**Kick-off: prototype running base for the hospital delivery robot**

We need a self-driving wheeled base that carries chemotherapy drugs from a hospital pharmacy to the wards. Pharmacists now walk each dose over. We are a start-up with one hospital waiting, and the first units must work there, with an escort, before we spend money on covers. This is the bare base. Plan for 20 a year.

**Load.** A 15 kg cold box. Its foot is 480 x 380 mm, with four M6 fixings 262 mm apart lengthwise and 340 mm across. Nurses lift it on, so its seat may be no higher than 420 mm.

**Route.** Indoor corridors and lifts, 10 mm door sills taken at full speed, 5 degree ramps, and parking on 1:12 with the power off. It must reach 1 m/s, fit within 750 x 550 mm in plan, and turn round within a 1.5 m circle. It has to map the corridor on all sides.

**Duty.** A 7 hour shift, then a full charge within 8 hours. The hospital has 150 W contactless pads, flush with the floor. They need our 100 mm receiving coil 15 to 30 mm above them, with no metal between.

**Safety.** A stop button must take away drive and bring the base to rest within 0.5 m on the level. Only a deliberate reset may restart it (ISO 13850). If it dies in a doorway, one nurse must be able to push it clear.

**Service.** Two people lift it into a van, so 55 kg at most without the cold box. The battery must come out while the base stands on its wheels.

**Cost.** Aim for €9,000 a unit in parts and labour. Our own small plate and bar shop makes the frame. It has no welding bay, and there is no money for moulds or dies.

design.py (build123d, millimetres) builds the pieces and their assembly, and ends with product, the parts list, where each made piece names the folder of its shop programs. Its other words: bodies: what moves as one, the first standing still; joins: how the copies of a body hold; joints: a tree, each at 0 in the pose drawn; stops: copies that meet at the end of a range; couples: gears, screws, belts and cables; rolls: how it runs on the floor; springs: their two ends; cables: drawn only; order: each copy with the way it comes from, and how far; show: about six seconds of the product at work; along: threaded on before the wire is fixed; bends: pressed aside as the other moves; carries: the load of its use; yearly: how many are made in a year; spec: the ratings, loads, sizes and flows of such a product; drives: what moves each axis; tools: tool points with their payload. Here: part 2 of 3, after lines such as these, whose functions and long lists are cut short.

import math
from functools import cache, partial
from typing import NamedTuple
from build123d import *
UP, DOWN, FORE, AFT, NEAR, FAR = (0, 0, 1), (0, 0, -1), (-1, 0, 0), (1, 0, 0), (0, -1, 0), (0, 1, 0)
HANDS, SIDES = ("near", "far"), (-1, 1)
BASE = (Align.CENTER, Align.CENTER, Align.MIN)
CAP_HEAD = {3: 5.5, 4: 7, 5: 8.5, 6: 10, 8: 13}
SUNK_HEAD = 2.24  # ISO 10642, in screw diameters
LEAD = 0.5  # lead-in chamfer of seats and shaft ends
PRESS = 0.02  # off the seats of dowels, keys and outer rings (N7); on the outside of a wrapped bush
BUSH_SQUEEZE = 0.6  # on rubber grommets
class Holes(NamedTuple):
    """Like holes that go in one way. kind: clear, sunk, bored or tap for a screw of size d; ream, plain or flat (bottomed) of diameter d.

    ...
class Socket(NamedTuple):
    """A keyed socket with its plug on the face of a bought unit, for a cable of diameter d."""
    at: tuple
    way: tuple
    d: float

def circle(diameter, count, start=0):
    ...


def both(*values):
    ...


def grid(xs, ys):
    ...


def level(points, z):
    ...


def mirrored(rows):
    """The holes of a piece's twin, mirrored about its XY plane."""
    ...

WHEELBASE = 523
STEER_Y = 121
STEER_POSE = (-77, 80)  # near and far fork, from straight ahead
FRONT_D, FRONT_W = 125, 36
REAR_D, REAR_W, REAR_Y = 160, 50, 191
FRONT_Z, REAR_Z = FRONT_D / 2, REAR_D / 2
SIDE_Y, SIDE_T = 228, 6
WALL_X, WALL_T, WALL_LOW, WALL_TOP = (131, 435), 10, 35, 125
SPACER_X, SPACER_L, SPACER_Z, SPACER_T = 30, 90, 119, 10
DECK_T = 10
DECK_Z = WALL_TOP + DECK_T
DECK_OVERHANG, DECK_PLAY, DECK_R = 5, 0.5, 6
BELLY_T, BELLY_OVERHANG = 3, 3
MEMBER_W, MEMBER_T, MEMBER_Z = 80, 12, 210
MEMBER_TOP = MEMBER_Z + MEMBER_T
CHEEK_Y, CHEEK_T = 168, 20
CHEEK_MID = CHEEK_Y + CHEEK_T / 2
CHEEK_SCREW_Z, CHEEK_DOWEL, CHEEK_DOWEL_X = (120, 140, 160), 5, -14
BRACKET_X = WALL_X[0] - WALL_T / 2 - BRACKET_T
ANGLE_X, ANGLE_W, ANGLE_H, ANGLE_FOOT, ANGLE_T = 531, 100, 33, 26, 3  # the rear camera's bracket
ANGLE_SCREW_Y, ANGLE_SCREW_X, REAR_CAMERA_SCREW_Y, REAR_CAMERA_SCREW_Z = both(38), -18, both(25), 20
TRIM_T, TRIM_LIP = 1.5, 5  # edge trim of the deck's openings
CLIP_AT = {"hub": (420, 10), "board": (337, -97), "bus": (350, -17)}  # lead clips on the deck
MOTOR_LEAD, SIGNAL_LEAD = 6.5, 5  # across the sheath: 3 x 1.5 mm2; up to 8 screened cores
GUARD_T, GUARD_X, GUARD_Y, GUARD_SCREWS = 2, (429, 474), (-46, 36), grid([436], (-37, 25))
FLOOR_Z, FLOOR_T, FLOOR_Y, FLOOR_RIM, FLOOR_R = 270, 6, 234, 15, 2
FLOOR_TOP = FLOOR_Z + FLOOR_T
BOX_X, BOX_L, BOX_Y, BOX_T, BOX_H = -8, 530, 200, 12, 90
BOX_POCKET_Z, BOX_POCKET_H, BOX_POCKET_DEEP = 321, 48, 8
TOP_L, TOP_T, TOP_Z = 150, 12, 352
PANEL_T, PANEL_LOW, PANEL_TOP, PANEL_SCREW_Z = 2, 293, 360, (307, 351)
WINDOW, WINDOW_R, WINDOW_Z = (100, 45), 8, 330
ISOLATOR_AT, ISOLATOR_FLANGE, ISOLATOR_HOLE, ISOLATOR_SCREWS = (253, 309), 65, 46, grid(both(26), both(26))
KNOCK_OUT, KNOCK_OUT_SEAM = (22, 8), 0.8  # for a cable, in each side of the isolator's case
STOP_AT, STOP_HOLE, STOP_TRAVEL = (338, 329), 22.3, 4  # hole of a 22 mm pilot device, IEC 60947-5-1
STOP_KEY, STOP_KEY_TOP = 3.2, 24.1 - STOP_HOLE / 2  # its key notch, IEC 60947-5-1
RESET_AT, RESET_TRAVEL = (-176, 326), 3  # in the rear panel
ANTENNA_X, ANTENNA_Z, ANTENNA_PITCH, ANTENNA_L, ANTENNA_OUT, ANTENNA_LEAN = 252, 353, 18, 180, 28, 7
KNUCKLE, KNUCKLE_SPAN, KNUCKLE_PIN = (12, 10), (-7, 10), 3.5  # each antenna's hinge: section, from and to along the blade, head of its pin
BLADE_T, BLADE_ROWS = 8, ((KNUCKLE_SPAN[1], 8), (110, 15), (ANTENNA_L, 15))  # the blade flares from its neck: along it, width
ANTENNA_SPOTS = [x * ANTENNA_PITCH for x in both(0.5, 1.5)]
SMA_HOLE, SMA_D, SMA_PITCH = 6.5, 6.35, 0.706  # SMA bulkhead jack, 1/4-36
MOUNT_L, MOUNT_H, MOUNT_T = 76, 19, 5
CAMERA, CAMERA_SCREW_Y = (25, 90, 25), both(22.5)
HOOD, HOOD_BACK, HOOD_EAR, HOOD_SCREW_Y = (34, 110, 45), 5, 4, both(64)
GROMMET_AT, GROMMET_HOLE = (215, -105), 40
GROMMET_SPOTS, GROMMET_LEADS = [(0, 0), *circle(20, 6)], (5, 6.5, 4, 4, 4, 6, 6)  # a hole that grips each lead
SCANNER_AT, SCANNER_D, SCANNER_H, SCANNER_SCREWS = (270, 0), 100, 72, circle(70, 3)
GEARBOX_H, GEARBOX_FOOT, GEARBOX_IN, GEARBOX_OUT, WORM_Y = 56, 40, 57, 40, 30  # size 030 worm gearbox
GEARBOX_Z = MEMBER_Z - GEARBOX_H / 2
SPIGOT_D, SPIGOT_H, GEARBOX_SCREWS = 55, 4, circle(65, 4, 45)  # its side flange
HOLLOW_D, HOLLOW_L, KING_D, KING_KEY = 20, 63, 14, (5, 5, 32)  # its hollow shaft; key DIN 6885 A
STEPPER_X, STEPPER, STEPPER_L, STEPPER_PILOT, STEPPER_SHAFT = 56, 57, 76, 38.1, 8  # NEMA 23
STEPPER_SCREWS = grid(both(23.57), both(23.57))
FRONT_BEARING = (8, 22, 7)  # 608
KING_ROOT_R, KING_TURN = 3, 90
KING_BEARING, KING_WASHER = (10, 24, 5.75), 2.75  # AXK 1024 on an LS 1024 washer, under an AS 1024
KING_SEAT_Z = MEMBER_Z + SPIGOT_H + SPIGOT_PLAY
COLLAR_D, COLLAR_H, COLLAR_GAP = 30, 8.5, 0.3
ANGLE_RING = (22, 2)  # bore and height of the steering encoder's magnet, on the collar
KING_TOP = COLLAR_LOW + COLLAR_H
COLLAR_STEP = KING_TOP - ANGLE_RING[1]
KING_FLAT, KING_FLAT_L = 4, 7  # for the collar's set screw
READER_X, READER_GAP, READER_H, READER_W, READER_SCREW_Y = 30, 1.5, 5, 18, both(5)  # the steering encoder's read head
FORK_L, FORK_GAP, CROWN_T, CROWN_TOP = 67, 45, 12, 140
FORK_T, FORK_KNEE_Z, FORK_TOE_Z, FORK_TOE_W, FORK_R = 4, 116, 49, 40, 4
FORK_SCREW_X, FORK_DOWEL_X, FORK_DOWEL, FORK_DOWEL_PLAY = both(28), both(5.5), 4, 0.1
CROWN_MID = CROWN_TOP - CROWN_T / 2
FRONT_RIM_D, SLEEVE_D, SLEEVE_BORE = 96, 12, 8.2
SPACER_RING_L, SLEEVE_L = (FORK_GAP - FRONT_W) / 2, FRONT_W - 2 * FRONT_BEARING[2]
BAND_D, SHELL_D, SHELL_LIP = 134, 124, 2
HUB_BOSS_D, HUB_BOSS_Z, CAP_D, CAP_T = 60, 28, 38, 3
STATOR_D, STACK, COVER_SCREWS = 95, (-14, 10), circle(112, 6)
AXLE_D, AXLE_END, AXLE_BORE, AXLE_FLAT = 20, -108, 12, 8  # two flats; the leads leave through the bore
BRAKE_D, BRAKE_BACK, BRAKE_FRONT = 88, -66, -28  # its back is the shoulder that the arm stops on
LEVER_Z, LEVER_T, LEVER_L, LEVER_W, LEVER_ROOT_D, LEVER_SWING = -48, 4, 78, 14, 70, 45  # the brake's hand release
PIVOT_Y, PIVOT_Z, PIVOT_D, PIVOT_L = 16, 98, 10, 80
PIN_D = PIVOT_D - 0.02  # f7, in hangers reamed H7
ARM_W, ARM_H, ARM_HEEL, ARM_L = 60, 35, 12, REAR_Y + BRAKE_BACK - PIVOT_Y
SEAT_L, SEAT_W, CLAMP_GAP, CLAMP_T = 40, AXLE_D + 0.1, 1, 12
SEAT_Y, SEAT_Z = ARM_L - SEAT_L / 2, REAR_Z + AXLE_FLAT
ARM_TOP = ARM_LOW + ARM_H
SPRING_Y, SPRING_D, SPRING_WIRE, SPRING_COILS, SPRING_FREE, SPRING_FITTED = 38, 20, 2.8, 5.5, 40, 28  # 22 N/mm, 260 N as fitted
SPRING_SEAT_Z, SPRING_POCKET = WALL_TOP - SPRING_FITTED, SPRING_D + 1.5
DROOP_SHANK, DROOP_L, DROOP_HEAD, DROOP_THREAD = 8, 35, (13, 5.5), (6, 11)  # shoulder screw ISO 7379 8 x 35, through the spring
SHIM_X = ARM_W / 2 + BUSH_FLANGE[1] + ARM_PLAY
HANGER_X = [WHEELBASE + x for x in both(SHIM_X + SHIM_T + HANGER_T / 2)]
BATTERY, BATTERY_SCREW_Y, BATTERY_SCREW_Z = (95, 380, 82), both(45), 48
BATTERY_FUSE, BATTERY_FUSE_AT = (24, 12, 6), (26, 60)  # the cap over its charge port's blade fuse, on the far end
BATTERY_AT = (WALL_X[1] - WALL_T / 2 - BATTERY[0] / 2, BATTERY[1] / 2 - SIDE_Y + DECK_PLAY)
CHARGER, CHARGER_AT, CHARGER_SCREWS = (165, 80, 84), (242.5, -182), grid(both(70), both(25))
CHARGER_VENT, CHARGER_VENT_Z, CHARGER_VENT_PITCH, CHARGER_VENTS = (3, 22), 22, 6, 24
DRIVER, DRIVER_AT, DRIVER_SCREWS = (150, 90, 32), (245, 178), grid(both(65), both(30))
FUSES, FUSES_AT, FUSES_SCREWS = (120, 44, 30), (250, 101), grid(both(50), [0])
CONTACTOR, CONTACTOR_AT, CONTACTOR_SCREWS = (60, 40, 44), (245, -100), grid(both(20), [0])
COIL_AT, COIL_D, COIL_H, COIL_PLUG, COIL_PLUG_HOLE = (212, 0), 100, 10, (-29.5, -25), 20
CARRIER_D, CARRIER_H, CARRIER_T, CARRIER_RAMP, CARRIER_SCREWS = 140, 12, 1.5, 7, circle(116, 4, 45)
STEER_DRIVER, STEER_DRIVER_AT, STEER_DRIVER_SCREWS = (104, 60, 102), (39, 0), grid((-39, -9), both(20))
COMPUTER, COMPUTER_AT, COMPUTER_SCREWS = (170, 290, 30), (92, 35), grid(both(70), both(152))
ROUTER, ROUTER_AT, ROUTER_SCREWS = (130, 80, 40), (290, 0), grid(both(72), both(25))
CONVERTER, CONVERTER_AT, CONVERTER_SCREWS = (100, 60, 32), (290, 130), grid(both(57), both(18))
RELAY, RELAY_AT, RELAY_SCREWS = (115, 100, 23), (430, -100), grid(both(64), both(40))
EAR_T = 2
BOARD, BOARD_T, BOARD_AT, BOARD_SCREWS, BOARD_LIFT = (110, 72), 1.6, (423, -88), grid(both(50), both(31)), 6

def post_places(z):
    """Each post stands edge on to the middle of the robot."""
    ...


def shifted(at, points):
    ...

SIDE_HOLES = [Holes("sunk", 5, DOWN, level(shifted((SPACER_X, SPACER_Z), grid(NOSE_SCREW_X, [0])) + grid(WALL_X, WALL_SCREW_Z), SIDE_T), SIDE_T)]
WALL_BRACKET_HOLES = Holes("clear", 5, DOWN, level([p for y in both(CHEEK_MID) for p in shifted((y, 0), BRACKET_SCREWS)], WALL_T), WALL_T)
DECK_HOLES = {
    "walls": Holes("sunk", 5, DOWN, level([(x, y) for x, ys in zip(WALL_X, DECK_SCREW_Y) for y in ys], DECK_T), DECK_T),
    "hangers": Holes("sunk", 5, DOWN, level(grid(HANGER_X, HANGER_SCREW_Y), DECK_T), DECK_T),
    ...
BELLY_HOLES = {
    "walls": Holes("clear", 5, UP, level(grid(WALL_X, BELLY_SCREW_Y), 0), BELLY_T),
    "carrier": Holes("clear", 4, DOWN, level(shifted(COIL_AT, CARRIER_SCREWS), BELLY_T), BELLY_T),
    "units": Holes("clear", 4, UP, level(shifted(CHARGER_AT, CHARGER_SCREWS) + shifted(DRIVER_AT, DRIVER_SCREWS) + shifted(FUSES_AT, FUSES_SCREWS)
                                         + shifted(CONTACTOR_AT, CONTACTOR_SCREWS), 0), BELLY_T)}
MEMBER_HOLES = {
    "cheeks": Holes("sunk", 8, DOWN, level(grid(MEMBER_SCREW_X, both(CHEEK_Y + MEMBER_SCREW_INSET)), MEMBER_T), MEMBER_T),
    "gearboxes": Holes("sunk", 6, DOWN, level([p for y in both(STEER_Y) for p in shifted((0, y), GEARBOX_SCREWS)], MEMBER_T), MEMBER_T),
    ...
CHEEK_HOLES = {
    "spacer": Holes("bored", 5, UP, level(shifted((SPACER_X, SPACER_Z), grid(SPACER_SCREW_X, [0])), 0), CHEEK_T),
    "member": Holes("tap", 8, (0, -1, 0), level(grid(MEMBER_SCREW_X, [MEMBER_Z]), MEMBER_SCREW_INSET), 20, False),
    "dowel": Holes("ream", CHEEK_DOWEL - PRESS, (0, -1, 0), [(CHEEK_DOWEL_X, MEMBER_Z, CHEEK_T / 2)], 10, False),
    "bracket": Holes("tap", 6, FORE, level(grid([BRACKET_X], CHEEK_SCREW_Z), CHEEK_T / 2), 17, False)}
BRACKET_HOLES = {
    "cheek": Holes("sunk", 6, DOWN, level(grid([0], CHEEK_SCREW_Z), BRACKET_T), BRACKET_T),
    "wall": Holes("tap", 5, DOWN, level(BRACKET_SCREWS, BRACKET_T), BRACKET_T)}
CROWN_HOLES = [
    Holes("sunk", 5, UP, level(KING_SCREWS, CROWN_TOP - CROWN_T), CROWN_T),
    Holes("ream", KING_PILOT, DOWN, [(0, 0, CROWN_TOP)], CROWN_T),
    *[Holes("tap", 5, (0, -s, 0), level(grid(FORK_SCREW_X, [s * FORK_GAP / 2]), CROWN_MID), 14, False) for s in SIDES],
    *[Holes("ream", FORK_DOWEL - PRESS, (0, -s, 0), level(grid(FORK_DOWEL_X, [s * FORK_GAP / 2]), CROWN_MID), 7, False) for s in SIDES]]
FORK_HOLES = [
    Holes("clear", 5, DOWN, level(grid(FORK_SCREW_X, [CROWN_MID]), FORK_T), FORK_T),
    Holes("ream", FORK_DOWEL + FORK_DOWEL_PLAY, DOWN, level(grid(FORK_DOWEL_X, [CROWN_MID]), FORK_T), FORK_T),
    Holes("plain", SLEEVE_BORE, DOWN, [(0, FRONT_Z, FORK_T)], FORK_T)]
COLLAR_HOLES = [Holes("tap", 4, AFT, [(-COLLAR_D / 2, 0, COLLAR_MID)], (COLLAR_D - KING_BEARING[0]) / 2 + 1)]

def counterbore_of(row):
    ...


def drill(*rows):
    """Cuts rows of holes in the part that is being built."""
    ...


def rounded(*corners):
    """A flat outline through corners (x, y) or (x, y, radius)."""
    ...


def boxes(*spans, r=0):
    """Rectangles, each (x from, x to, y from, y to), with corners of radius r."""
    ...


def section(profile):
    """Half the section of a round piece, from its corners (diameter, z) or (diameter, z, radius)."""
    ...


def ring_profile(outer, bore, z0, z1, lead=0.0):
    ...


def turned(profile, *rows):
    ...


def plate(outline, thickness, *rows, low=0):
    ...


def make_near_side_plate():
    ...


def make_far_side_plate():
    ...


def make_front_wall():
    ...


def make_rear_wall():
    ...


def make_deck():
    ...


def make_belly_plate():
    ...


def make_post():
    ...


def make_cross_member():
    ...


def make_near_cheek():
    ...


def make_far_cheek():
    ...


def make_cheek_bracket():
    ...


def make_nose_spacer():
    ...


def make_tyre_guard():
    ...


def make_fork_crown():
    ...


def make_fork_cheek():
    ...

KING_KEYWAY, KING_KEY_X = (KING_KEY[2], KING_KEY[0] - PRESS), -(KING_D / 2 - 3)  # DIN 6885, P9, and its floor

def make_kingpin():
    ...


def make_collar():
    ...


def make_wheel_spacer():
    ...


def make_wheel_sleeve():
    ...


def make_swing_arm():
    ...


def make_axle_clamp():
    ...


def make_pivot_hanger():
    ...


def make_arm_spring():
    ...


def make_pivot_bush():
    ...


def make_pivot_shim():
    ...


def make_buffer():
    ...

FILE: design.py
def make_droop_screw():
    """z = 0 on the shoulder, the thread upward."""
    (head_d, head_h), (d, length) = DROOP_HEAD, DROOP_THREAD
    foot = -DROOP_L - head_h
    with BuildPart() as screw:
        revolve(section([(0, foot), (head_d - 1, foot), (head_d, foot + LEAD), (head_d, -DROOP_L), (DROOP_SHANK, -DROOP_L), (DROOP_SHANK, 0),
                         (d, 0), (d, length - LEAD), (d - 1, length), (0, length)]), Axis.Z)
        with BuildSketch(Plane.XY.offset(foot)):
            RegularPolygon(2, 6, major_radius=False)
        extrude(amount=3.3, mode=Mode.SUBTRACT)
    return screw.part


# ================================================================ standard parts
HEX_KEY = {"ISO4762": {3: 2.5, 4: 3, 5: 4, 6: 5, 8: 6}, "ISO10642": {3: 2, 4: 2.5, 5: 3, 6: 4, 8: 5}, "ISO7380": {3: 2, 4: 2.5, 5: 3}, "ISO4026": {4: 2}}
SCREWS = {  # A2-70; medium threadlocker wherever one goes into a thread in metal
    "Side screw": ("ISO10642", 5, 16), "Deck screw": ("ISO10642", 5, 20), "Post foot screw": ("ISO10642", 5, 20), "Post head screw": ("ISO10642", 5, 16),
    "Hanger screw": ("ISO10642", 5, 20), "Belly screw": ("ISO7380", 5, 12), "Battery screw": ("ISO7380", 5, 20), "Tray screw": ("ISO7380", 4, 10),
    "Member screw": ("ISO10642", 8, 30), "Gearbox screw": ("ISO10642", 6, 20), "Steer driver screw": ("ISO10642", 4, 20), "Reader screw": ("ISO7380", 3, 10),
    "Stepper screw": ("ISO4762", 4, 12), "Spacer screw": ("ISO4762", 5, 25), "Cheek screw": ("ISO10642", 6, 25), "Bracket screw": ("ISO4762", 5, 20),
    "Crown screw": ("ISO10642", 5, 20), "Fork screw": ("ISO4762", 5, 16), "Wheel bolt": ("ISO4762", 8, 65), "Collar screw": ("ISO4026", 4, 10),
    "Cap screw": ("ISO10642", 4, 8), "Pivot screw": ("ISO4026", 4, 8), "Guard screw": ("ISO7380", 4, 10), "Carrier screw": ("ISO7380", 4, 8),
    "Clamp screw": ("ISO4762", 5, 25), "Box foot screw": ("ISO10642", 5, 16), "Top screw": ("ISO10642", 5, 20), "Lip screw": ("ISO10642", 5, 20),
    "Panel screw": ("ISO7380", 4, 10), "Scanner screw": ("ISO10642", 5, 12), "Unit screw": ("ISO4762", 4, 8), "Isolator screw": ("ISO7380", 4, 12),
    "Mount screw": ("ISO4762", 4, 12), "Camera screw": ("ISO4762", 3, 8), "Angle screw": ("ISO7380", 4, 10), "Rear camera screw": ("ISO7380", 4, 12),
    "Board screw": ("ISO4762", 3, 6), "Clip screw": ("ISO7380", 4, 10)}


@cache
def make_screw(standard, d, length):
    top = {"ISO4762": d, "ISO7380": 0.55 * d}.get(standard, 0)
    head = {"ISO4762": lambda: [(d, 0), (CAP_HEAD[d], 0), (CAP_HEAD[d], 0.9 * d), (CAP_HEAD[d] - 0.2 * d, d)],
            "ISO10642": lambda: [(d, -(SUNK_HEAD - 1) * d / 2), (SUNK_HEAD * d, 0)],
            "ISO7380": lambda: [(d, 0), (1.9 * d, 0), (1.9 * d, 0.15 * top), (1.7 * d, 0.4 * top), (0.8 * d, top)],
            "ISO4026": lambda: [(d, 0)]}[standard]()
    with BuildPart() as screw:
        revolve(section([(0, -length), (0.8 * d, -length), (d, 0.1 * d - length), *head, (0, top)]), Axis.Z)
        with BuildSketch(Plane.XY.offset(top)):
            RegularPolygon(HEX_KEY[standard][d] / 2, 6, major_radius=False)
        extrude(amount=-0.45 * d, mode=Mode.SUBTRACT)
    return screw.part


def make_nut(d, flats, high, collar=0.0):
    with BuildPart() as nut:
        with BuildSketch():
            RegularPolygon(flats / 2, 6, major_radius=False)
        extrude(amount=high)
        if collar:
            with Locations((0, 0, high)):
                Cone(0.47 * flats, 0.4 * flats, collar, align=BASE)
        Hole(d / 2)
    return nut.part


def make_dowel(d, length):
    return turned([(0, 0), (0.8 * d, 0), (d, 0.1 * d), (d, length - 0.1 * d), (0.8 * d, length), (0, length)])


def make_key(wide, high, long):
    """Parallel key with round ends, long along x, standing on z = 0."""
    with BuildPart() as key:
        with BuildSketch():
            SlotOverall(long, wide)
        extrude(amount=high)
    return key.part


def make_bearing_rings(bore, outside, wide):
    split = bore + 0.32 * (outside - bore)
    return (turned([(bore + 0.6, 0), (split, 0), (split, wide), (bore + 0.6, wide), (bore, wide - 0.3), (bore, 0.3)]),
            turned([(split + 0.6, 0), (outside - 0.6, 0), (outside, 0.3), (outside, wide - 0.3), (outside - 0.6, wide), (split + 0.6, wide)]))


def make_thrust_washer():
    return turned(ring_profile(KING_BEARING[1], KING_BEARING[0], 0, KING_WASHER, 0.3))


def make_thrust_needles():
    """The cage of needles and the thin washer over it."""
    return turned(ring_profile(KING_BEARING[1], KING_BEARING[0] + 0.05, KING_WASHER, KING_BEARING[2]))


def make_board_spacer():
    with BuildPart() as spacer:
        with BuildSketch():
            RegularPolygon(2.75, 6, major_radius=False)
        extrude(amount=BOARD_LIFT)
        Cylinder(1.5, 6, align=(Align.CENTER, Align.CENTER, Align.MAX))
        drill(*SPACER_THREAD)
    return spacer.part


def make_grommet():
    lip, waist = GROMMET_HOLE + 6, GROMMET_HOLE + BUSH_SQUEEZE  # squeezed in its hole, it closes on the leads
    holes = [Holes("plain", d, UP, level([spot], -2), FLOOR_T + 4) for spot, d in zip(GROMMET_SPOTS, GROMMET_LEADS)]  # each is slit to the rim
    return turned([(0, -2), (lip, -2), (lip, 0), (waist, 0), (waist, FLOOR_T), (lip, FLOOR_T), (lip, FLOOR_T + 2), (0, FLOOR_T + 2)], *holes)


def make_edge_trim(opening):
    x0, x1, y0, y1 = opening

    def grown(by):
        return boxes((x0 - by, x1 + by, y0 - by, y1 + by), r=2 * DECK_R + by)
    with BuildPart() as trim:
        extrude(grown(0), DECK_T)
        for z in (-TRIM_T, DECK_T):
            extrude(Pos(0, 0, z) * grown(TRIM_LIP), TRIM_T)
        extrude(grown(-TRIM_T), 2 * DECK_T, both=True, mode=Mode.SUBTRACT)
    return trim.part


SPACER_THREAD = [Holes("tap", 3, DOWN, [(0, 0, BOARD_LIFT)], 5.4)]

# ================================================================ steering gearbox and motor: z on the output, the worm along x
GEARBOX_THREADS = [*[Holes("tap", 6, (0, 0, -s), level(GEARBOX_SCREWS, s * GEARBOX_H / 2), 10) for s in SIDES],
                   Holes("tap", 4, FORE, [(STEPPER_X, WORM_Y + y, z) for y, z in STEPPER_SCREWS], 8)]
WORM_D, WORM_JOURNAL, WORM_FRONT, STEPPER_FLANGE = 16.6, 12, -34, 5
NAMEPLATE, NAMEPLATE_Y = (23, 25), -20
WORM_PLANE = Plane((0, WORM_Y, 0), x_dir=FAR, z_dir=AFT)
STEPPER_HOLES = Holes("clear", 4, DOWN, level(STEPPER_SCREWS, STEPPER_FLANGE), STEPPER_FLANGE)
STEPPER_SOCKETS = {"motor": Socket((0, 12, STEPPER_L + 16), UP, 5), "encoder": Socket((0, -12, STEPPER_L + 16), UP, 4)}
PLUG_H = 8


def fit_sockets(sockets):
    """Stands a keyed socket with its plug on the part that is being built, at each of the places."""
    for socket in sockets.values():
        with Locations(Plane(socket.at, z_dir=socket.way)):
            Box(socket.d + 5, socket.d + 5, PLUG_H, align=BASE)
            with Locations((0, socket.d / 2 + 3, 0)):
                Box(2, 1, PLUG_H - 2, align=BASE)
            with Locations((0, 0, PLUG_H - 2)):
                Cylinder(socket.d / 2 + 0.2, 2, align=BASE, mode=Mode.SUBTRACT)


def make_gearbox_case():
    half, foot = GEARBOX_H / 2, GEARBOX_FOOT
    feet_y = (10 - GEARBOX_OUT, GEARBOX_IN - 10)
    with BuildPart() as case:
        Cylinder(37.5, GEARBOX_H)  # wheel housing, with a flange on each side
        Cylinder(SPIGOT_D / 2, GEARBOX_H + 2 * SPIGOT_H)
        with Locations(*[(0, 0, z) for z in (-8, 0, 8)]):  # cooling ribs
            Cylinder(GEARBOX_OUT, 3)
        for s in SIDES:  # rails between the feet
            extrude(Pos(0, 0, s * 16) * boxes((2 - foot, foot - 2, 2 - GEARBOX_OUT, GEARBOX_IN - 2)), s * 10)
        extrude(boxes((4 - foot, foot - 4, WORM_Y, GEARBOX_IN - 5)), 16, both=True)
        with BuildSketch(WORM_PLANE.offset(3 - foot)):  # worm housing
            Circle(20)
        extrude(amount=STEPPER_X + foot - 3)
        with BuildSketch(WORM_PLANE.offset(STEPPER_X)):  # motor flange
            RectangleRounded(STEPPER, STEPPER, 4)
        extrude(amount=-8)
        with Locations((5.5 - foot, NAMEPLATE_Y, 0)):
            Box(9, *NAMEPLATE)
        for x, y, z in [(x, y, z) for x in both(foot - 6) for y in feet_y for z in SIDES]:  # slotted feet
            with Locations((x, y, z * (half - 6.5))):
                Box(12, 20, 13)
            with Locations((x + math.copysign(2, x), y, z * (half - 4.5))):
                Box(8, 6.5, 9, mode=Mode.SUBTRACT)
        with BuildSketch(WORM_PLANE.offset(3 - foot)):  # spot face for the worm cover
            add(worm_cover_outline())
        extrude(amount=-3, mode=Mode.SUBTRACT)
        Cylinder(HOLLOW_D / 2 + 0.05, GEARBOX_H + 2 * SPIGOT_H, mode=Mode.SUBTRACT)
        Cylinder(WORM_Y - 6, 17, mode=Mode.SUBTRACT)
        for d, x0, x1 in ((WORM_JOURNAL + 0.1, WORM_FRONT - 0.1, STEPPER_X), (WORM_D + 2, -16, 16), (STEPPER_PILOT + 0.05, STEPPER_X - 2, STEPPER_X)):
            with BuildSketch(WORM_PLANE.offset(x0)):
                Circle(d / 2)
            extrude(amount=x1 - x0, mode=Mode.SUBTRACT)
        drill(*GEARBOX_THREADS)
    return case.part


WORM_COVER_SPOTS = circle(44, 3)


def worm_cover_outline():
    with BuildSketch() as outline:
        Circle(21)
        with Locations(*WORM_COVER_SPOTS):
            Circle(5)
    return outline.sketch


def make_worm_cover():
    with BuildPart() as cover:
        extrude(worm_cover_outline(), 3)
        Hole(16)
        with BuildSketch():  # three screw heads, sunk in the bosses
            with Locations(*WORM_COVER_SPOTS):
                Circle(3.3)
                Circle(CAP_HEAD[3] / 2, mode=Mode.SUBTRACT)
                RegularPolygon(1.25, 6, major_radius=False)
        extrude(amount=1.5, mode=Mode.SUBTRACT)
    return cover.part


def make_worm_cap():
    return turned([(0, 1), (32, 1), (32, 3), (0, 3)])


def make_nameplate():
    return plate(boxes((-NAMEPLATE[0] / 2, NAMEPLATE[0] / 2, -NAMEPLATE[1] / 2, NAMEPLATE[1] / 2), r=1), 1)


def make_gearbox_output():
    with BuildPart() as output:
        Cylinder(HOLLOW_D / 2, HOLLOW_L)
        Cylinder(WORM_Y - WORM_D / 2 - 0.2, 16.8)  # worm wheel
        Hole(KING_D / 2)
        extrude(boxes((KING_KEY_X - KING_KEY[1] - 0.3, 0, -KING_KEY[0] / 2, KING_KEY[0] / 2)), HOLLOW_L / 2, both=True, mode=Mode.SUBTRACT)
    return output.part


def stepper_shaft():
    with BuildSketch() as shaft:
        Circle(STEPPER_SHAFT / 2)
        with Locations((0, STEPPER_SHAFT - 0.5)):
            Rectangle(STEPPER_SHAFT, STEPPER_SHAFT, mode=Mode.SUBTRACT)
    return shaft.sketch


def make_gearbox_worm():
    end = STEPPER_X - 3
    with BuildPart() as worm:
        revolve(section([(0, WORM_FRONT), (WORM_JOURNAL, WORM_FRONT), (WORM_JOURNAL, -15.9), (WORM_D, -15.9), (WORM_D, 15.9), (WORM_JOURNAL, 15.9), (WORM_JOURNAL, end), (0, end)]), Axis.Z)
        extrude(Pos(0, 0, end) * stepper_shaft(), -20, mode=Mode.SUBTRACT)
    return worm.part


def make_stepper_stator():
    with BuildPart() as stator:
        with BuildSketch():
            RectangleRounded(STEPPER, STEPPER, 4)
        extrude(amount=STEPPER_L)
        with BuildSketch(Plane.XY.offset(STEPPER_FLANGE)):  # corners cut back for the screws
            with Locations(*[(1.1 * x, 1.1 * y) for x, y in STEPPER_SCREWS]):
                RectangleRounded(14, 14, 4)
        extrude(amount=STEPPER_L, mode=Mode.SUBTRACT)
        Cylinder(STEPPER_PILOT / 2, 1.6, align=(Align.CENTER, Align.CENTER, Align.MAX))
        with Locations((0, 0, STEPPER_L)):  # encoder housing
            Cylinder(23, 16, align=BASE)
        revolve(section([(0, -2), (8.1, -2), (8.1, 9.9), (38.6, 9.9), (38.6, 66.1), (8.1, 66.1), (8.1, 86), (0, 86)]), Axis.Z, mode=Mode.SUBTRACT)
        drill(STEPPER_HOLES)
        fit_sockets(STEPPER_SOCKETS)
    return stator.part


def make_stepper_rotor():
    with BuildPart() as rotor:
        revolve(section([(0, -2), (STEPPER_SHAFT, -2), (STEPPER_SHAFT, 10), (38, 10), (38, 66), (STEPPER_SHAFT, 66), (STEPPER_SHAFT, 85), (0, 85)]), Axis.Z)
        extrude(Pos(0, 0, -2) * stepper_shaft(), -19)
    return rotor.part


READER_HOLES = Holes("clear", 3, DOWN, level(grid([0], READER_SCREW_Y), READER_H), READER_H)
READER_LEAD = (5, 0, READER_H / 2)


def make_angle_reader():
    nose = COLLAR_D / 2 + READER_GAP - READER_X
    with BuildPart() as reader:
        extrude(boxes((nose, READER_LEAD[0], -READER_W / 2, READER_W / 2), r=1), READER_H)
        extrude(boxes((nose, nose + 6, -READER_W / 4, READER_W / 4), r=1), KING_TOP - MEMBER_TOP)  # the chip faces the ring
        drill(READER_HOLES)
    return reader.part

def make_angle_ring():
    return turned(ring_profile(COLLAR_D, ANGLE_RING[0], COLLAR_STEP, KING_TOP))


def make_front_tyre():
    with BuildPart() as tyre:
        revolve(section(ring_profile(FRONT_D, FRONT_RIM_D, -FRONT_W / 2, FRONT_W / 2)), Axis.Z)
        fillet(tyre.edges().filter_by(GeomType.CIRCLE).group_by(SortBy.RADIUS)[-1], 5)
    return tyre.part


def make_front_wheel_centre():
    w, seat, rib = FRONT_W / 2, FRONT_BEARING[1] - 2 * PRESS, SLEEVE_L / 2 - 0.15  # the sleeve is longer than the rib, so the bolt can't load the balls
    half = [(FRONT_RIM_D, w), (FRONT_RIM_D - 8, w), (FRONT_RIM_D - 14, 9), (66, 8), (62, 5), (42, 5), (36, w), (seat, w), (seat, rib), (seat - 5, rib)]
    with BuildPart() as centre:
        revolve(section(half + [(d, -z) for d, z in half[::-1]]), Axis.Z)
    return centre.part


# ================================================================ hub motor: one bought unit; its bearings, encoder and brake disc are left undrawn
BRAKE_SOCKETS = {"coil": Socket((0, BRAKE_D / 2 - 1, BRAKE_BACK + 9), (0, 1, 0), SIGNAL_LEAD)}
CAP_HOLE = Holes("sunk", 4, DOWN, [(0, 0, HUB_BOSS_Z + CAP_T)], CAP_T)
HUB_THREADS = [Holes("tap", 4, DOWN, [(0, 0, HUB_BOSS_Z)], 7)]


def make_rear_tread():
    with BuildPart() as tread:
        revolve(section(ring_profile(REAR_D, BAND_D, -REAR_W / 2, REAR_W / 2)), Axis.Z)
        fillet(tread.edges().filter_by(GeomType.CIRCLE).group_by(SortBy.RADIUS)[-1], 10)
    return tread.part


def make_rear_band():
    return turned(ring_profile(BAND_D, SHELL_D, -REAR_W / 2, REAR_W / 2 - SHELL_LIP))


def core_profile(play):
    """The stator on its axle, from the brake outward; with play, the room for it in the shell."""
    axle, stator, (low, high) = AXLE_D + 2 * play, STATOR_D + 20 * play, STACK
    return [(axle, BRAKE_FRONT), (axle, low - play), (stator, low - play), (stator, high + play), (axle, high + play), (axle, high + 8 + play), (0, high + 8 + play)]


def make_hub_stator():
    """Axle, stator and the brake's housing."""
    groove = (LEVER_Z - LEVER_T / 2 - 0.1, LEVER_Z + LEVER_T / 2 + 0.1)
    with BuildPart() as stator:
        revolve(section([(0, BRAKE_BACK), (AXLE_BORE, BRAKE_BACK), (AXLE_BORE, AXLE_END), (AXLE_D - 2 * LEAD, AXLE_END), (AXLE_D, AXLE_END + LEAD), (AXLE_D, BRAKE_BACK),
                         (BRAKE_D - 2, BRAKE_BACK), (BRAKE_D, BRAKE_BACK + 1), (BRAKE_D, groove[0]), (LEVER_ROOT_D, groove[0]), (LEVER_ROOT_D, groove[1]),
                         (BRAKE_D, groove[1]), (BRAKE_D, BRAKE_FRONT), *core_profile(0)]), Axis.Z)
        with BuildSketch(Plane.XY.offset(AXLE_END)):  # flats
            with Locations(*grid([0], both(AXLE_FLAT + AXLE_D / 2))):
                Rectangle(AXLE_D, AXLE_D)
        extrude(amount=BRAKE_BACK - AXLE_END, mode=Mode.SUBTRACT)
        fit_sockets(BRAKE_SOCKETS)
    return stator.part


def make_hub_rotor():
    """The shell with its magnets, and the screwed cover that clamps the tyre's band against the lip."""
    face, lip, back = REAR_W / 2, BAND_D - 1, -REAR_W / 2 - SHELL_LIP
    room = core_profile(0.05)
    with BuildPart() as rotor:
        revolve(section([(room[0][0], back), (lip, back), (lip, -face), (SHELL_D, -face), (SHELL_D, face - SHELL_LIP), (lip, face - SHELL_LIP), (lip, face - LEAD),
                         (lip - 2 * LEAD, face), (HUB_BOSS_D, face), (HUB_BOSS_D, HUB_BOSS_Z - 1), (HUB_BOSS_D - 2, HUB_BOSS_Z), (0, HUB_BOSS_Z), *room[:0:-1]]), Axis.Z)
        with BuildSketch(Plane.XY.offset(back)):  # heads of the cover's screws
            with Locations(*COVER_SCREWS):
                Circle(CAP_HEAD[4] / 2)
                RegularPolygon(1.5, 6, major_radius=False, mode=Mode.SUBTRACT)
        extrude(amount=-2)
        drill(*HUB_THREADS)
    return rotor.part


def make_hub_cap():
    low, high = HUB_BOSS_Z, HUB_BOSS_Z + CAP_T
    return turned([(0, low), (CAP_D, low), (CAP_D, high - LEAD), (CAP_D - 2 * LEAD, high), (0, high)], CAP_HOLE)


def make_brake_lever():
    """Pulled up, its cam ring lifts the brake and stays in a detent; a switch inside reports it."""
    with BuildPart() as lever:
        with BuildSketch():
            Circle(BRAKE_D / 2)
            add(boxes((0, LEVER_L, -LEVER_W / 2, LEVER_W / 2), r=4))
            Circle(LEVER_ROOT_D / 2 + 0.1, mode=Mode.SUBTRACT)
        extrude(amount=LEVER_T / 2, both=True)
        extrude(boxes((BRAKE_D / 2 + 10, LEVER_L, -LEVER_W / 2, LEVER_W / 2), r=4), LEVER_W / 2, both=True)  # grip
    return lever.part


# ================================================================ electric units: z = 0 under the middle of each, save the scanner, which hangs from it, and the cameras, whose mounting faces lie at x = 0
# Each is one solid with its plugs in place; the threads in plastic cases, the battery's too, are blind brass inserts
def on_top(size, **plugs):
    return {name: Socket((x, y, size[2]), UP, d) for name, (x, y, d) in plugs.items()}


def on_end(size, way, **plugs):
    return {name: Socket((way[0] * size[0] / 2, y, z), way, d) for name, (y, z, d) in plugs.items()}


def on_side(size, way, **plugs):
    return {name: Socket((x, way[1] * size[1] / 2, z), way, d) for name, (x, z, d) in plugs.items()}


def foot_threads(d, spots):
    return [Holes("tap", d, UP, level(spots, 0), 2 * d + 1)]


BATTERY_SOCKETS = on_side(BATTERY, FAR, plus=(-20, 70, 6), minus=(-20, 59, 6), charge=(0, 44, 5))  # plus and minus are the poles of one plug
CHARGER_SOCKETS = on_side(CHARGER, FAR, coil=(-60, 40, 5), out=(48, 15, 5), control=(58, 50, SIGNAL_LEAD))
COIL_SOCKETS = {"out": Socket((*COIL_PLUG, COIL_H), UP, 5)}
CONTACTOR_SOCKETS = on_top(CONTACTOR, feed=(20, 10, 5), switched=(4, 10, 5), coil_and_mirror=(-20, 10, SIGNAL_LEAD))
FUSES_SOCKETS = on_top(FUSES, plus=(-50, -10, 6), minus=(50, -10, 6), converter=(-32, -10, 5), contactor=(15, -10, 5), board=(32, -10, SIGNAL_LEAD),
                       switched=(-1, -10, 5), hubs_plus=(-6, 11, 4), hubs_minus=(10, 11, 4), steering=(-50, 11, 5))
DRIVER_SOCKETS = on_top(DRIVER, plus=(-1, -34, 4), minus=(15, -34, 4), control=(-25, -34, SIGNAL_LEAD), near_motor=(29, -34, MOTOR_LEAD),
                        near_encoder=(42, -34, SIGNAL_LEAD), far_encoder=(54, -34, SIGNAL_LEAD), far_motor=(67, -34, MOTOR_LEAD))
STEER_DRIVER_SOCKETS = on_end(STEER_DRIVER, AFT, near_motor=(-20, 86, 5), far_motor=(20, 86, 5), near_encoder=(-20, 62, 4), far_encoder=(20, 62, 4),
                              supply=(6, 46, 5), control=(-8, 46, SIGNAL_LEAD), near_angle=(-6, 96, 4), far_angle=(6, 96, 4))
RELAY_SOCKETS = on_end(RELAY, FORE, stop=(-30, 12, SIGNAL_LEAD), board=(10, 12, MOTOR_LEAD)) | on_top(RELAY, reset=(-10, -30, 4))
COMPUTER_SOCKETS = on_end(COMPUTER, AFT, supply=(95, 15, 4), network=(30, 15, 5), camera=(10, 15, 4), scanner=(-90, 18, 4), rear_camera=(-110, 18, 4), board=(-125, 18, 4))
ROUTER_SOCKETS = on_side(ROUTER, NEAR, **{f"antenna_{k}": (ANTENNA_X - ROUTER_AT[0] + 20 + x, 28, 3) for k, x in enumerate(ANTENNA_SPOTS)})
ROUTER_SOCKETS |= on_side(ROUTER, FAR, network=(-45, 15, 5), supply=(20, 15, 4))
CONVERTER_SOCKETS = on_end(CONVERTER, FORE, computer=(0, 15, 4)) | on_side(CONVERTER, NEAR, router=(20, 15, 4)) | on_top(CONVERTER, feed=(-38, 0, 5))
SCANNER_WAY = (Vector(shifted(GROMMET_AT, GROMMET_SPOTS)[2]) - Vector(SCANNER_AT)).normalized()  # its lead runs to the grommet, above its window
SCANNER_SOCKETS = {"lead": Socket(tuple(SCANNER_WAY * (SCANNER_D / 2 - 1) + Vector(0, 0, -15)), tuple(SCANNER_WAY), 4)}
CAMERA_SOCKETS = {"lead": Socket((0, 0, 0), AFT, 4)}
REAR_CAMERA_SOCKETS = {"lead": Socket((6, -32, 22), NEAR, 4)}
ISOLATOR_SOCKETS = {"feed": Socket((11, 0, -34), DOWN, 6), "out": Socket((-11, 0, -34), DOWN, 6)}
STOP_SOCKETS = {"contacts": Socket((0, 0, -44), DOWN, SIGNAL_LEAD)}
RESET_SOCKETS = {"contact": Socket((0, 0, -44), DOWN, 4)}
BATTERY_THREADS = [Holes("tap", 5, FORE, [(BATTERY[0] / 2, y - BATTERY_AT[1], BATTERY_SCREW_Z - WALL_LOW) for y in BATTERY_SCREW_Y], 11)]
CHARGER_THREADS, DRIVER_THREADS, FUSES_THREADS, CONTACTOR_THREADS = (foot_threads(4, s) for s in (CHARGER_SCREWS, DRIVER_SCREWS, FUSES_SCREWS, CONTACTOR_SCREWS))
STEER_DRIVER_THREADS = [Holes("tap", 4, DOWN, level(STEER_DRIVER_SCREWS, STEER_DRIVER[2]), 10)]
SCANNER_THREADS = [Holes("tap", 5, DOWN, level(SCANNER_SCREWS, 0), 8)]
CAMERA_THREADS = [Holes("tap", 3, FORE, level(grid([0], CAMERA_SCREW_Y), 0), 4)]
REAR_CAMERA_THREADS = [Holes("tap", 4, AFT, level(grid([0], REAR_CAMERA_SCREW_Y), REAR_CAMERA_SCREW_Z), 10.5)]
ISOLATOR_HOLES = Holes("clear", 4, DOWN, level(ISOLATOR_SCREWS, 4), 4)


def unit(size, sockets, threads=(), ears=(), fins=0):
    """A boxed unit with its sockets, and tapped holes or a base plate with ears; fins: grooves along its lid."""
    long, wide, high = size
    with BuildPart() as case:
        with BuildSketch():
            RectangleRounded(long, wide, 3)
        extrude(amount=high)
        if fins:
            with Locations((long / 20, wide / 12, high)), GridLocations(0, 0.6 * wide / fins, 1, fins):
                Box(0.6 * long, 0.3 * wide / fins, 8, mode=Mode.SUBTRACT)
        if ears:
            x, y = max(long / 2, ears[-1][0] + 5), max(wide / 2, ears[-1][1] + 5)
            extrude(boxes((-x, x, -y, y), r=3), EAR_T)
            drill(Holes("clear", 4, DOWN, level(ears, EAR_T), EAR_T))
        drill(*threads)
        fit_sockets(sockets)
    return case.part


def make_battery():
    end = BATTERY[1] / 2
    with BuildPart() as battery:
        add(unit(BATTERY, BATTERY_SOCKETS, BATTERY_THREADS))
        with BuildSketch(Plane.XY.offset(20)):  # pull handle
            add(boxes((-42, 42, end - 10, end + 28), r=8))
            add(boxes((-36, 36, end, end + 22), r=4), mode=Mode.SUBTRACT)
        extrude(amount=12)
        with BuildSketch(Plane.XZ.offset(-end)):  # fuse cap
            with Locations(BATTERY_FUSE_AT):
                RectangleRounded(*BATTERY_FUSE[:2], 2)
        extrude(amount=-BATTERY_FUSE[2])
    return battery.part


def make_charger():
    wide, high = CHARGER_VENT
    with BuildPart() as charger:
        add(unit(CHARGER, CHARGER_SOCKETS, CHARGER_THREADS, fins=6))
        with Locations((0, -CHARGER[1] / 2, CHARGER_VENT_Z)), GridLocations(CHARGER_VENT_PITCH, 0, CHARGER_VENTS, 1):  # vents
            Box(wide, 6, high, mode=Mode.SUBTRACT)
    return charger.part


def make_steer_driver():
    with BuildPart() as driver:
        add(unit(STEER_DRIVER, STEER_DRIVER_SOCKETS, STEER_DRIVER_THREADS))
        with Locations((-STEER_DRIVER[0] / 2, 6, 72)):  # rating plate
            Box(1, 30, 28)
        with Locations((4 - STEER_DRIVER[0] / 2, 4 - STEER_DRIVER[1] / 2, 0)):  # earth stud
            Cylinder(4, 3, align=(Align.CENTER, Align.CENTER, Align.MAX))
            Cylinder(1.5, 11, align=(Align.CENTER, Align.CENTER, Align.MAX))
    return driver.part


def make_coil():
    with BuildPart() as coil:
        Cylinder(COIL_D / 2, COIL_H, align=BASE)
        fit_sockets(COIL_SOCKETS)
    return coil.part


def make_scanner():
    d, h = SCANNER_D, SCANNER_H
    with BuildPart() as scanner:
        revolve(section([(0, -h), (d - 8, -h), (d, 4 - h), (d, 16 - h), (d - 4, 17 - h), (d - 4, -21), (d, -20), (d, 0), (0, 0)]), Axis.Z)
        drill(*SCANNER_THREADS)
        fit_sockets(SCANNER_SOCKETS)
    return scanner.part


def make_depth_camera():
    with BuildPart() as camera:
        with BuildSketch(Plane.YZ):
            SlotOverall(*CAMERA[1:])
        extrude(amount=-CAMERA[0])
        with BuildSketch(Plane.YZ.offset(-CAMERA[0])):  # two imagers, projector and colour lens
            with Locations(*grid((-32, -17, 8, 32), [0])):
                Circle(5)
        extrude(amount=1.5, mode=Mode.SUBTRACT)
        drill(*CAMERA_THREADS)
        fit_sockets(CAMERA_SOCKETS)
    return camera.part


def make_rear_camera():
    with BuildPart() as camera:
        extrude(Pos(0, 0, 8) * boxes((0, 12, -32, 32)), ANGLE_H - 6)  # flange
        extrude(Plane.XZ * rounded((12, 8), (34, 8, 3), (44, 77, 3), (22, 77, 3), (12, ANGLE_H)), 20, both=True)
        with Locations(Plane((41, 0, 56), z_dir=(1, 0, -0.15))):  # lens
            Cylinder(9, 8)
        drill(*REAR_CAMERA_THREADS)
        fit_sockets(REAR_CAMERA_SOCKETS)
    return camera.part


# ================================================================ on the near wall: z = 0 on its outer face
def make_isolator_body():
    with BuildPart() as body:
        extrude(boxes((-ISOLATOR_FLANGE / 2, ISOLATOR_FLANGE / 2, -ISOLATOR_FLANGE / 2, ISOLATOR_FLANGE / 2), r=3), 4)
        with BuildSketch(Plane.XY.offset(4)):
            RectangleRounded(ISOLATOR_FLANGE - 2, ISOLATOR_FLANGE - 2, 3)
            with Locations(*[(1.1 * x, 1.1 * y) for x, y in ISOLATOR_SCREWS]):
                RectangleRounded(15, 15, 4, mode=Mode.SUBTRACT)
        extrude(amount=6)
        revolve(section([(0, -34), (ISOLATOR_HOLE - 1, -34), (ISOLATOR_HOLE - 1, 0), (62, 0), (62, 10), (56, 14), (52, 17), (0, 17)]), Axis.Z)
        for way in (FORE, AFT, NEAR, FAR):  # seams of the knock-outs
            with BuildSketch(Plane(Vector(way) * ISOLATOR_FLANGE / 2, x_dir=Vector(UP).cross(Vector(way)), z_dir=way)):
                RectangleRounded(KNOCK_OUT[0], 2 * KNOCK_OUT[1], 3)
                offset(amount=-KNOCK_OUT_SEAM, mode=Mode.SUBTRACT)
                add(boxes((-KNOCK_OUT[0], KNOCK_OUT[0], -2 * KNOCK_OUT[1], 0)), mode=Mode.SUBTRACT)
            extrude(amount=-2, mode=Mode.SUBTRACT)
        revolve(section([(0, 0), (18, 0), (18, 3.1), (12.1, 3.1), (12.1, 17), (0, 17)]), Axis.Z, mode=Mode.SUBTRACT)  # the spindle is captive
        drill(ISOLATOR_HOLES)
        fit_sockets(ISOLATOR_SOCKETS)
    return body.part


def make_isolator_ring():
    return turned(ring_profile(47, 12.1, 17, 21, LEAD))


def make_isolator_knob():
    with BuildPart() as knob:
        revolve(section([(0, 0.1), (17, 0.1), (17, 3), (12, 3), (12, 21.1), (42, 21.1), (42, 28), (37, 32), (29, 34), (26, 49), (24, 50), (20, 50), (21, 49), (0, 49)]), Axis.Z)
    return knob.part


def make_isolator_cap():
    return turned([(0, 49), (21, 49), (20, 50), (20, 50.5), (18, 51.5), (0, 51.5)])


STOP_PANEL = BOX_T - BOX_POCKET_DEEP


def button_body(bezel, sockets):
    """A 22 mm push button's barrel with its key; bezel: the (diameter, z) corners in front of the panel."""
    with BuildPart() as body:
        revolve(section([(0, -44), (22, -44), (22, 0), *bezel, (12.1, bezel[-1][1]), (12.1, -5), (0, -5)]), Axis.Z)
        extrude(boxes((0.2 - STOP_KEY / 2, STOP_KEY / 2 - 0.2, 10, STOP_KEY_TOP - 0.4), r=0.9), -1.5)
        fit_sockets(sockets)
    return body.part


def make_stop_body():
    return button_body([(30, 0), (30, 12), (28, 15)], STOP_SOCKETS)


def make_reset_body():
    return button_body([(30, 0), (30, 8), (28, 10), (22.2, 10), (22.2, 4)], RESET_SOCKETS)


def make_reset_head():
    low = 4 + RESET_TRAVEL
    return turned([(0, 0), (12, 0), (12, low), (22, low), (22, low + 2.5), (21, low + 3), (0, low + 3)])


def make_button_nut():
    return turned(ring_profile(29, 22, -6, 0))


def make_stop_head():
    low = 15 + STOP_TRAVEL
    with BuildPart() as head:
        revolve(section([(0, 0), (12, 0), (12, low), (40, low), (40, low + 14), (0, low + 14)]), Axis.Z)
        fillet(head.edges().group_by(Axis.Z)[-1], 4)
    return head.part


JACK_TIP, JACK_NUT = MOUNT_T + 9, 2.5


def make_antenna_jack():
    with BuildPart() as jack:
        with BuildSketch(Plane.XY.offset(-BOX_T)):
            RegularPolygon(4.75, 6, major_radius=False)
        extrude(amount=-3)
        revolve(section([(0, -BOX_T - 10), (4.5, -BOX_T - 10), (4.5, -BOX_T), (SMA_D, -BOX_T), (SMA_D, JACK_TIP), (0, JACK_TIP)]), Axis.Z)
    return jack.part


def make_antenna():
    mouth, along = MOUNT_T + JACK_NUT + 1, Plane((0, 0, ANTENNA_OUT), x_dir=AFT, z_dir=FAR)
    with BuildPart() as antenna:
        revolve(section([(SMA_D, mouth), (11, mouth), (11, ANTENNA_OUT), (0, ANTENNA_OUT), (0, JACK_TIP), (SMA_D, JACK_TIP)]), Axis.Z)
        with BuildSketch(along.offset(KNUCKLE_SPAN[0])):  # knuckle
            RectangleRounded(*KNUCKLE, 3)
        extrude(amount=KNUCKLE_SPAN[1] - KNUCKLE_SPAN[0])
        with BuildSketch(Plane.YZ):  # its pin's heads
            with Locations((0, ANTENNA_OUT)):
                Circle(KNUCKLE_PIN / 2)
        extrude(amount=KNUCKLE[0] / 2 + 0.5, both=True)
        for reach, wide in BLADE_ROWS:  # blade
            with BuildSketch(along.offset(reach)):
                RectangleRounded(BLADE_T, wide, 3)
        loft(ruled=True)
        fillet(antenna.edges().group_by(Axis.Y)[-1], 2)
    return antenna.part


# ================================================================ where each piece stands; lists are near, far
def upright(y):
    """A plate along the robot: its x is the robot's, its y is up, and its z points to the near side."""
    return Plane((0, y, 0), x_dir=AFT, z_dir=NEAR).location


def across(x, facing=AFT, y=0):
    """A plate across the robot: its y is up."""
    return Plane((x, y, 0), x_dir=(0, facing[0], 0), z_dir=facing).location


def on_near_wall(at):
    return upright(-BOX_Y - BOX_T) * Pos(*at)


SIDE_AT = [upright(s * SIDE_Y) for s in SIDES]
CHEEK_AT = [upright(s * CHEEK_Y) for s in SIDES]
BOX_AT = [upright(s * BOX_Y) for s in SIDES]
WALL_AT = [across(WALL_X[0] - WALL_T / 2), across(WALL_X[1] + WALL_T / 2, FORE)]
BRACKET_AT = [across(BRACKET_X, y=s * CHEEK_MID) for s in SIDES]
SPACER_AT = [Pos(SPACER_X, s * (CHEEK_Y + CHEEK_T), SPACER_Z) * Rot(0, 0, 90 - 90 * s) for s in SIDES]
PANEL_AT = [across(BOX_X, FORE), across(BOX_X + BOX_L)]
TOP_AT = [Pos(BOX_X, 0, TOP_Z), Pos(BOX_X + BOX_L, 0, TOP_Z) * Rot(0, 0, 180)]
DECK_AT, BELLY_AT, MEMBER_AT, FLOOR_AT = (Pos(0, 0, z) for z in (WALL_TOP, WALL_LOW - BELLY_T, MEMBER_Z, FLOOR_Z))
ANGLE_AT = Pos(ANGLE_X, 0, DECK_Z)
CLIP_PLACES = [Pos(*at, DECK_Z) for at in CLIP_AT.values()]
GEARBOX_AT = [Pos(0, s * STEER_Y, GEARBOX_Z) * Rot(90 + 90 * s, 0, 0) for s in SIDES]
WORM_AT = [place * WORM_PLANE.location for place in GEARBOX_AT]
STEPPER_AT = [Plane((STEPPER_X, s * (STEER_Y - WORM_Y), GEARBOX_Z), x_dir=FAR, z_dir=AFT).location for s in SIDES]
READER_AT = [Pos(READER_X, s * STEER_Y, MEMBER_TOP) for s in SIDES]
FORK_AT = [Pos(0, s * STEER_Y, 0) * Rot(0, 0, turn) for s, turn in zip(SIDES, STEER_POSE)]
KING_AT = [fork * Rot(0, 0, KING_TURN) for fork in FORK_AT]
FORK_CHEEK_AT = [fork * Rot(0, 0, turn) * upright(-FORK_GAP / 2) for fork in FORK_AT for turn in (0, 180)]
FRONT_AT = [fork * Pos(0, 0, FRONT_Z) * Rot(-90, 0, 0) for fork in FORK_AT]  # z from the bolt's head to its nut
HUB_AT = [Plane((WHEELBASE, s * REAR_Y, REAR_Z), x_dir=(-s, 0, 0), z_dir=(0, s, 0)).location for s in SIDES]
LEVER_AT = [hub * Pos(0, 0, LEVER_Z) * Rot(0, 0, 90 + 90 * s) for hub, s in zip(HUB_AT, SIDES)]  # both point to the rear
ARM_AT = [Pos(WHEELBASE, s * PIVOT_Y, 0) * Rot(0, 0, 90 - 90 * s) for s in SIDES]
HANGER_AT = [across(x, facing) for x, facing in zip(HANGER_X, (AFT, FORE))]
GUARD_AT = [Pos(0, -REAR_Y, DECK_Z + GUARD_T) * Rot(180, 0, 0), Pos(0, REAR_Y, DECK_Z)]
CLAMP_AT = [arm * Pos(0, SEAT_Y, REAR_Z - AXLE_FLAT - CLAMP_T) for arm in ARM_AT]
BOARD_PLACE = Pos(*BOARD_AT, DECK_Z + BOARD_LIFT)
BATTERY_PLACE, CHARGER_PLACE, DRIVER_PLACE, FUSES_PLACE, CONTACTOR_PLACE = (Pos(*at, WALL_LOW) for at in (BATTERY_AT, CHARGER_AT, DRIVER_AT, FUSES_AT, CONTACTOR_AT))
CARRIER_PLACE = BELLY_AT * Pos(*COIL_AT, -CARRIER_H)
COIL_PLACE = CARRIER_PLACE * Pos(0, 0, CARRIER_T)
STEER_DRIVER_PLACE = Pos(*STEER_DRIVER_AT, MEMBER_Z - STEER_DRIVER[2])
COMPUTER_PLACE, ROUTER_PLACE, CONVERTER_PLACE, RELAY_PLACE = (Pos(*at, FLOOR_TOP) for at in (COMPUTER_AT, ROUTER_AT, CONVERTER_AT, RELAY_AT))
RESET_PLACE = PANEL_AT[1] * Pos(*RESET_AT, PANEL_T)
SCANNER_PLACE = Pos(*SCANNER_AT, FLOOR_Z)
CAMERA_PLACE = Pos(BOX_X + HOOD[0] - HOOD_BACK, 0, WINDOW_Z)
ISOLATOR_PLACE, STOP_PLACE, MOUNT_PLACE = (on_near_wall(at) for at in (ISOLATOR_AT, STOP_AT, (ANTENNA_X, ANTENNA_Z)))
JACK_AT = [MOUNT_PLACE * Pos(x, 0) for x in ANTENNA_SPOTS]


def screws(name, places, row, lift=0.0):
    """That screw in each hole of a row, on each copy of the piece; lift: what lies under the head."""
    drop = counterbore_of(row)[1] if row.kind == "bored" else -lift
    seats = [Plane(Vector(spot) + Vector(row.way) * drop, z_dir=-Vector(row.way)).location for spot in row.spots]
    return [place * seat * make_screw(*SCREWS[name]) for place in places for seat in seats]


def at_each(places, piece, *offsets):
    return [place * offset * piece for place in places for offset in offsets or [Pos()]]


if __name__ == "__main__":
    front_inner, front_outer = make_bearing_rings(*FRONT_BEARING)
    front_seats = (Pos(0, 0, -FRONT_W / 2), Pos(0, 0, SLEEVE_L / 2))
    king_seat = Pos(0, 0, KING_SEAT_Z)
    bush_seats = [Pos(s * ARM_W / 2, 0, PIVOT_Z) * Rot(0, -90 * s, 0) for s in SIDES]
    shim_seats = [Pos(s * SHIM_X, 0, PIVOT_Z) * Rot(0, 90 * s, 0) for s in SIDES]
    fork_face, worm_face = FORK_GAP / 2 + FORK_T, Pos(0, 0, -GEARBOX_FOOT)
    assembly = Compound(children=[
        DECK_AT * make_deck(),  # Deck-1
        WALL_AT[0] * make_front_wall(),  # Front wall-1
        WALL_AT[1] * make_rear_wall(),  # Rear wall-1
        SIDE_AT[0] * make_near_side_plate(),  # Near side plate-1
        SIDE_AT[1] * make_far_side_plate(),  # Far side plate-1
        BELLY_AT * make_belly_plate(),  # Belly plate-1
        *at_each(post_places(DECK_Z), make_post()),  # Post
        MEMBER_AT * make_cross_member(),  # Cross member-1
        CHEEK_AT[0] * make_near_cheek(),  # Near cheek-1
        CHEEK_AT[1] * make_far_cheek(),  # Far cheek-1
        *at_each(BRACKET_AT, make_cheek_bracket()),  # Cheek bracket
        *at_each(SPACER_AT, make_nose_spacer()),  # Nose spacer
        *at_each([Pos(CHEEK_DOWEL_X, y, MEMBER_Z - 10) for y in both(CHEEK_MID)], make_dowel(CHEEK_DOWEL, 16)),  # Cheek dowel
        *screws("Side screw", SIDE_AT[:1], SIDE_HOLES[0]),  # Side screw
        *screws("Side screw", SIDE_AT[1:], mirrored(SIDE_HOLES)[0]),  # Side screw
        *screws("Deck screw", [DECK_AT], DECK_HOLES["walls"]),  # Deck screw
        *screws("Post foot screw", [DECK_AT], DECK_HOLES["posts"]),  # Post foot screw
        *screws("Belly screw", [BELLY_AT], BELLY_HOLES["walls"]),  # Belly screw
        *screws("Member screw", [MEMBER_AT], MEMBER_HOLES["cheeks"]),  # Member screw
        *screws("Spacer screw", CHEEK_AT[:1], CHEEK_HOLES["spacer"]),  # Spacer screw
        *screws("Spacer screw", CHEEK_AT[1:], mirrored([CHEEK_HOLES["spacer"]])[0]),  # Spacer screw
        *screws("Cheek screw", BRACKET_AT, BRACKET_HOLES["cheek"]),  # Cheek screw
        *screws("Bracket screw", WALL_AT[:1], WALL_BRACKET_HOLES),  # Bracket screw

        *at_each(GEARBOX_AT, make_gearbox_case()),  # Gearbox case
        *at_each(WORM_AT, make_worm_cover(), worm_face),  # Gearbox worm cover
        *at_each(WORM_AT, make_worm_cap(), worm_face),  # Gearbox worm cap
        *at_each(WORM_AT, make_nameplate(), worm_face * Pos(NAMEPLATE_Y - WORM_Y, 0)),  # Gearbox nameplate
        *at_each(STEPPER_AT, make_gearbox_worm(), Pos(0, 0, -STEPPER_X)),  # Gearbox worm
        *at_each(KING_AT, make_gearbox_output(), Pos(0, 0, GEARBOX_Z)),  # Gearbox output
        *at_each(STEPPER_AT, make_stepper_stator()),  # Stepper stator
        *at_each(STEPPER_AT, make_stepper_rotor()),  # Stepper rotor
        *at_each(FORK_AT, make_thrust_washer(), king_seat),  # Kingpin bearing washer
        *at_each(FORK_AT, make_thrust_needles(), king_seat),  # Kingpin bearing needles
        *at_each(READER_AT, make_angle_reader()),  # Angle reader
        STEER_DRIVER_PLACE * make_steer_driver(),  # Steering driver-1
        *screws("Gearbox screw", [MEMBER_AT], MEMBER_HOLES["gearboxes"]),  # Gearbox screw

        *screws("Stepper screw", STEPPER_AT, STEPPER_HOLES),  # Stepper screw
        *screws("Reader screw", READER_AT, READER_HOLES),  # Reader screw
        *screws("Steer driver screw", [MEMBER_AT], MEMBER_HOLES["driver"]),  # Steer driver screw

        *at_each(KING_AT, make_kingpin()),  # Kingpin
        *at_each(KING_AT, make_key(*KING_KEY), Pos(KING_KEY_X, 0, GEARBOX_Z) * Rot(0, -90, 0)),  # Kingpin key
        *at_each(KING_AT, make_collar()),  # Collar
        *at_each(FORK_AT, make_angle_ring()),  # Angle ring
        *at_each(FORK_AT, make_fork_crown()),  # Fork crown
        *at_each(FORK_CHEEK_AT, make_fork_cheek()),  # Fork cheek
        *at_each(FORK_CHEEK_AT, make_dowel(FORK_DOWEL, 10), *[Pos(x, CROWN_MID, -7) for x in FORK_DOWEL_X]),  # Fork dowel
        *at_each(FRONT_AT, make_front_tyre()),  # Front tyre
        *at_each(FRONT_AT, make_front_wheel_centre()),  # Front wheel centre
        *at_each(FRONT_AT, front_inner, *front_seats),  # Front bearing inner ring
        *at_each(FRONT_AT, front_outer, *front_seats),  # Front bearing outer ring
        *at_each(FRONT_AT, make_wheel_sleeve(), Pos(0, 0, -SLEEVE_L / 2)),  # Wheel sleeve
        *at_each(FRONT_AT, make_wheel_spacer(), Pos(0, 0, -FORK_GAP / 2), Pos(0, 0, FRONT_W / 2)),  # Wheel spacer
        *at_each(FRONT_AT, make_screw(*SCREWS["Wheel bolt"]), Pos(0, 0, -fork_face) * Rot(180, 0, 0)),  # Wheel bolt
        *at_each(FRONT_AT, make_nut(8, 13, 6.8, 2.4), Pos(0, 0, fork_face)),  # Wheel nut
        *screws("Crown screw", FORK_AT, CROWN_HOLES[0]),  # Crown screw
        *screws("Fork screw", FORK_CHEEK_AT, FORK_HOLES[0]),  # Fork screw
        *screws("Collar screw", KING_AT, COLLAR_HOLES[0], KING_FLAT + SCREWS["Collar screw"][2] - COLLAR_D / 2),  # Collar screw

        *at_each(HANGER_AT, make_pivot_hanger()),  # Pivot hanger
        *at_each(ARM_AT, make_dowel(PIN_D, PIVOT_L), Pos(-PIVOT_L / 2, 0, PIVOT_Z) * Rot(0, 90, 0)),  # Pivot pin
        *at_each(ARM_AT, make_swing_arm()),  # Swing arm
        *at_each(ARM_AT, make_pivot_bush(), *bush_seats),  # Pivot bush
        *at_each(ARM_AT, make_pivot_shim(), *shim_seats),  # Pivot shim
        *at_each(ARM_AT, make_buffer(), Pos(0, SEAT_Y, ARM_TOP)),  # Buffer
        *at_each(ARM_AT, make_arm_spring(), Pos(0, SPRING_Y, SPRING_SEAT_Z)),  # Arm spring
        *at_each(ARM_AT, make_droop_screw(), Pos(0, SPRING_Y, WALL_TOP)),  # Droop screw
        *at_each(CLAMP_AT, make_axle_clamp()),  # Axle clamp
        *at_each(HUB_AT, make_hub_stator()),  # Hub stator
        *at_each(HUB_AT, make_hub_rotor()),  # Hub rotor
        *at_each(HUB_AT, make_hub_cap()),  # Hub cap
        *at_each(HUB_AT, make_rear_tread()),  # Rear tyre
        *at_each(HUB_AT, make_rear_band()),  # Rear tyre band
        *at_each(LEVER_AT, make_brake_lever()),  # Brake lever
        *at_each(GUARD_AT, make_tyre_guard()),  # Tyre guard
        *screws("Hanger screw", [DECK_AT], DECK_HOLES["hangers"]),  # Hanger screw
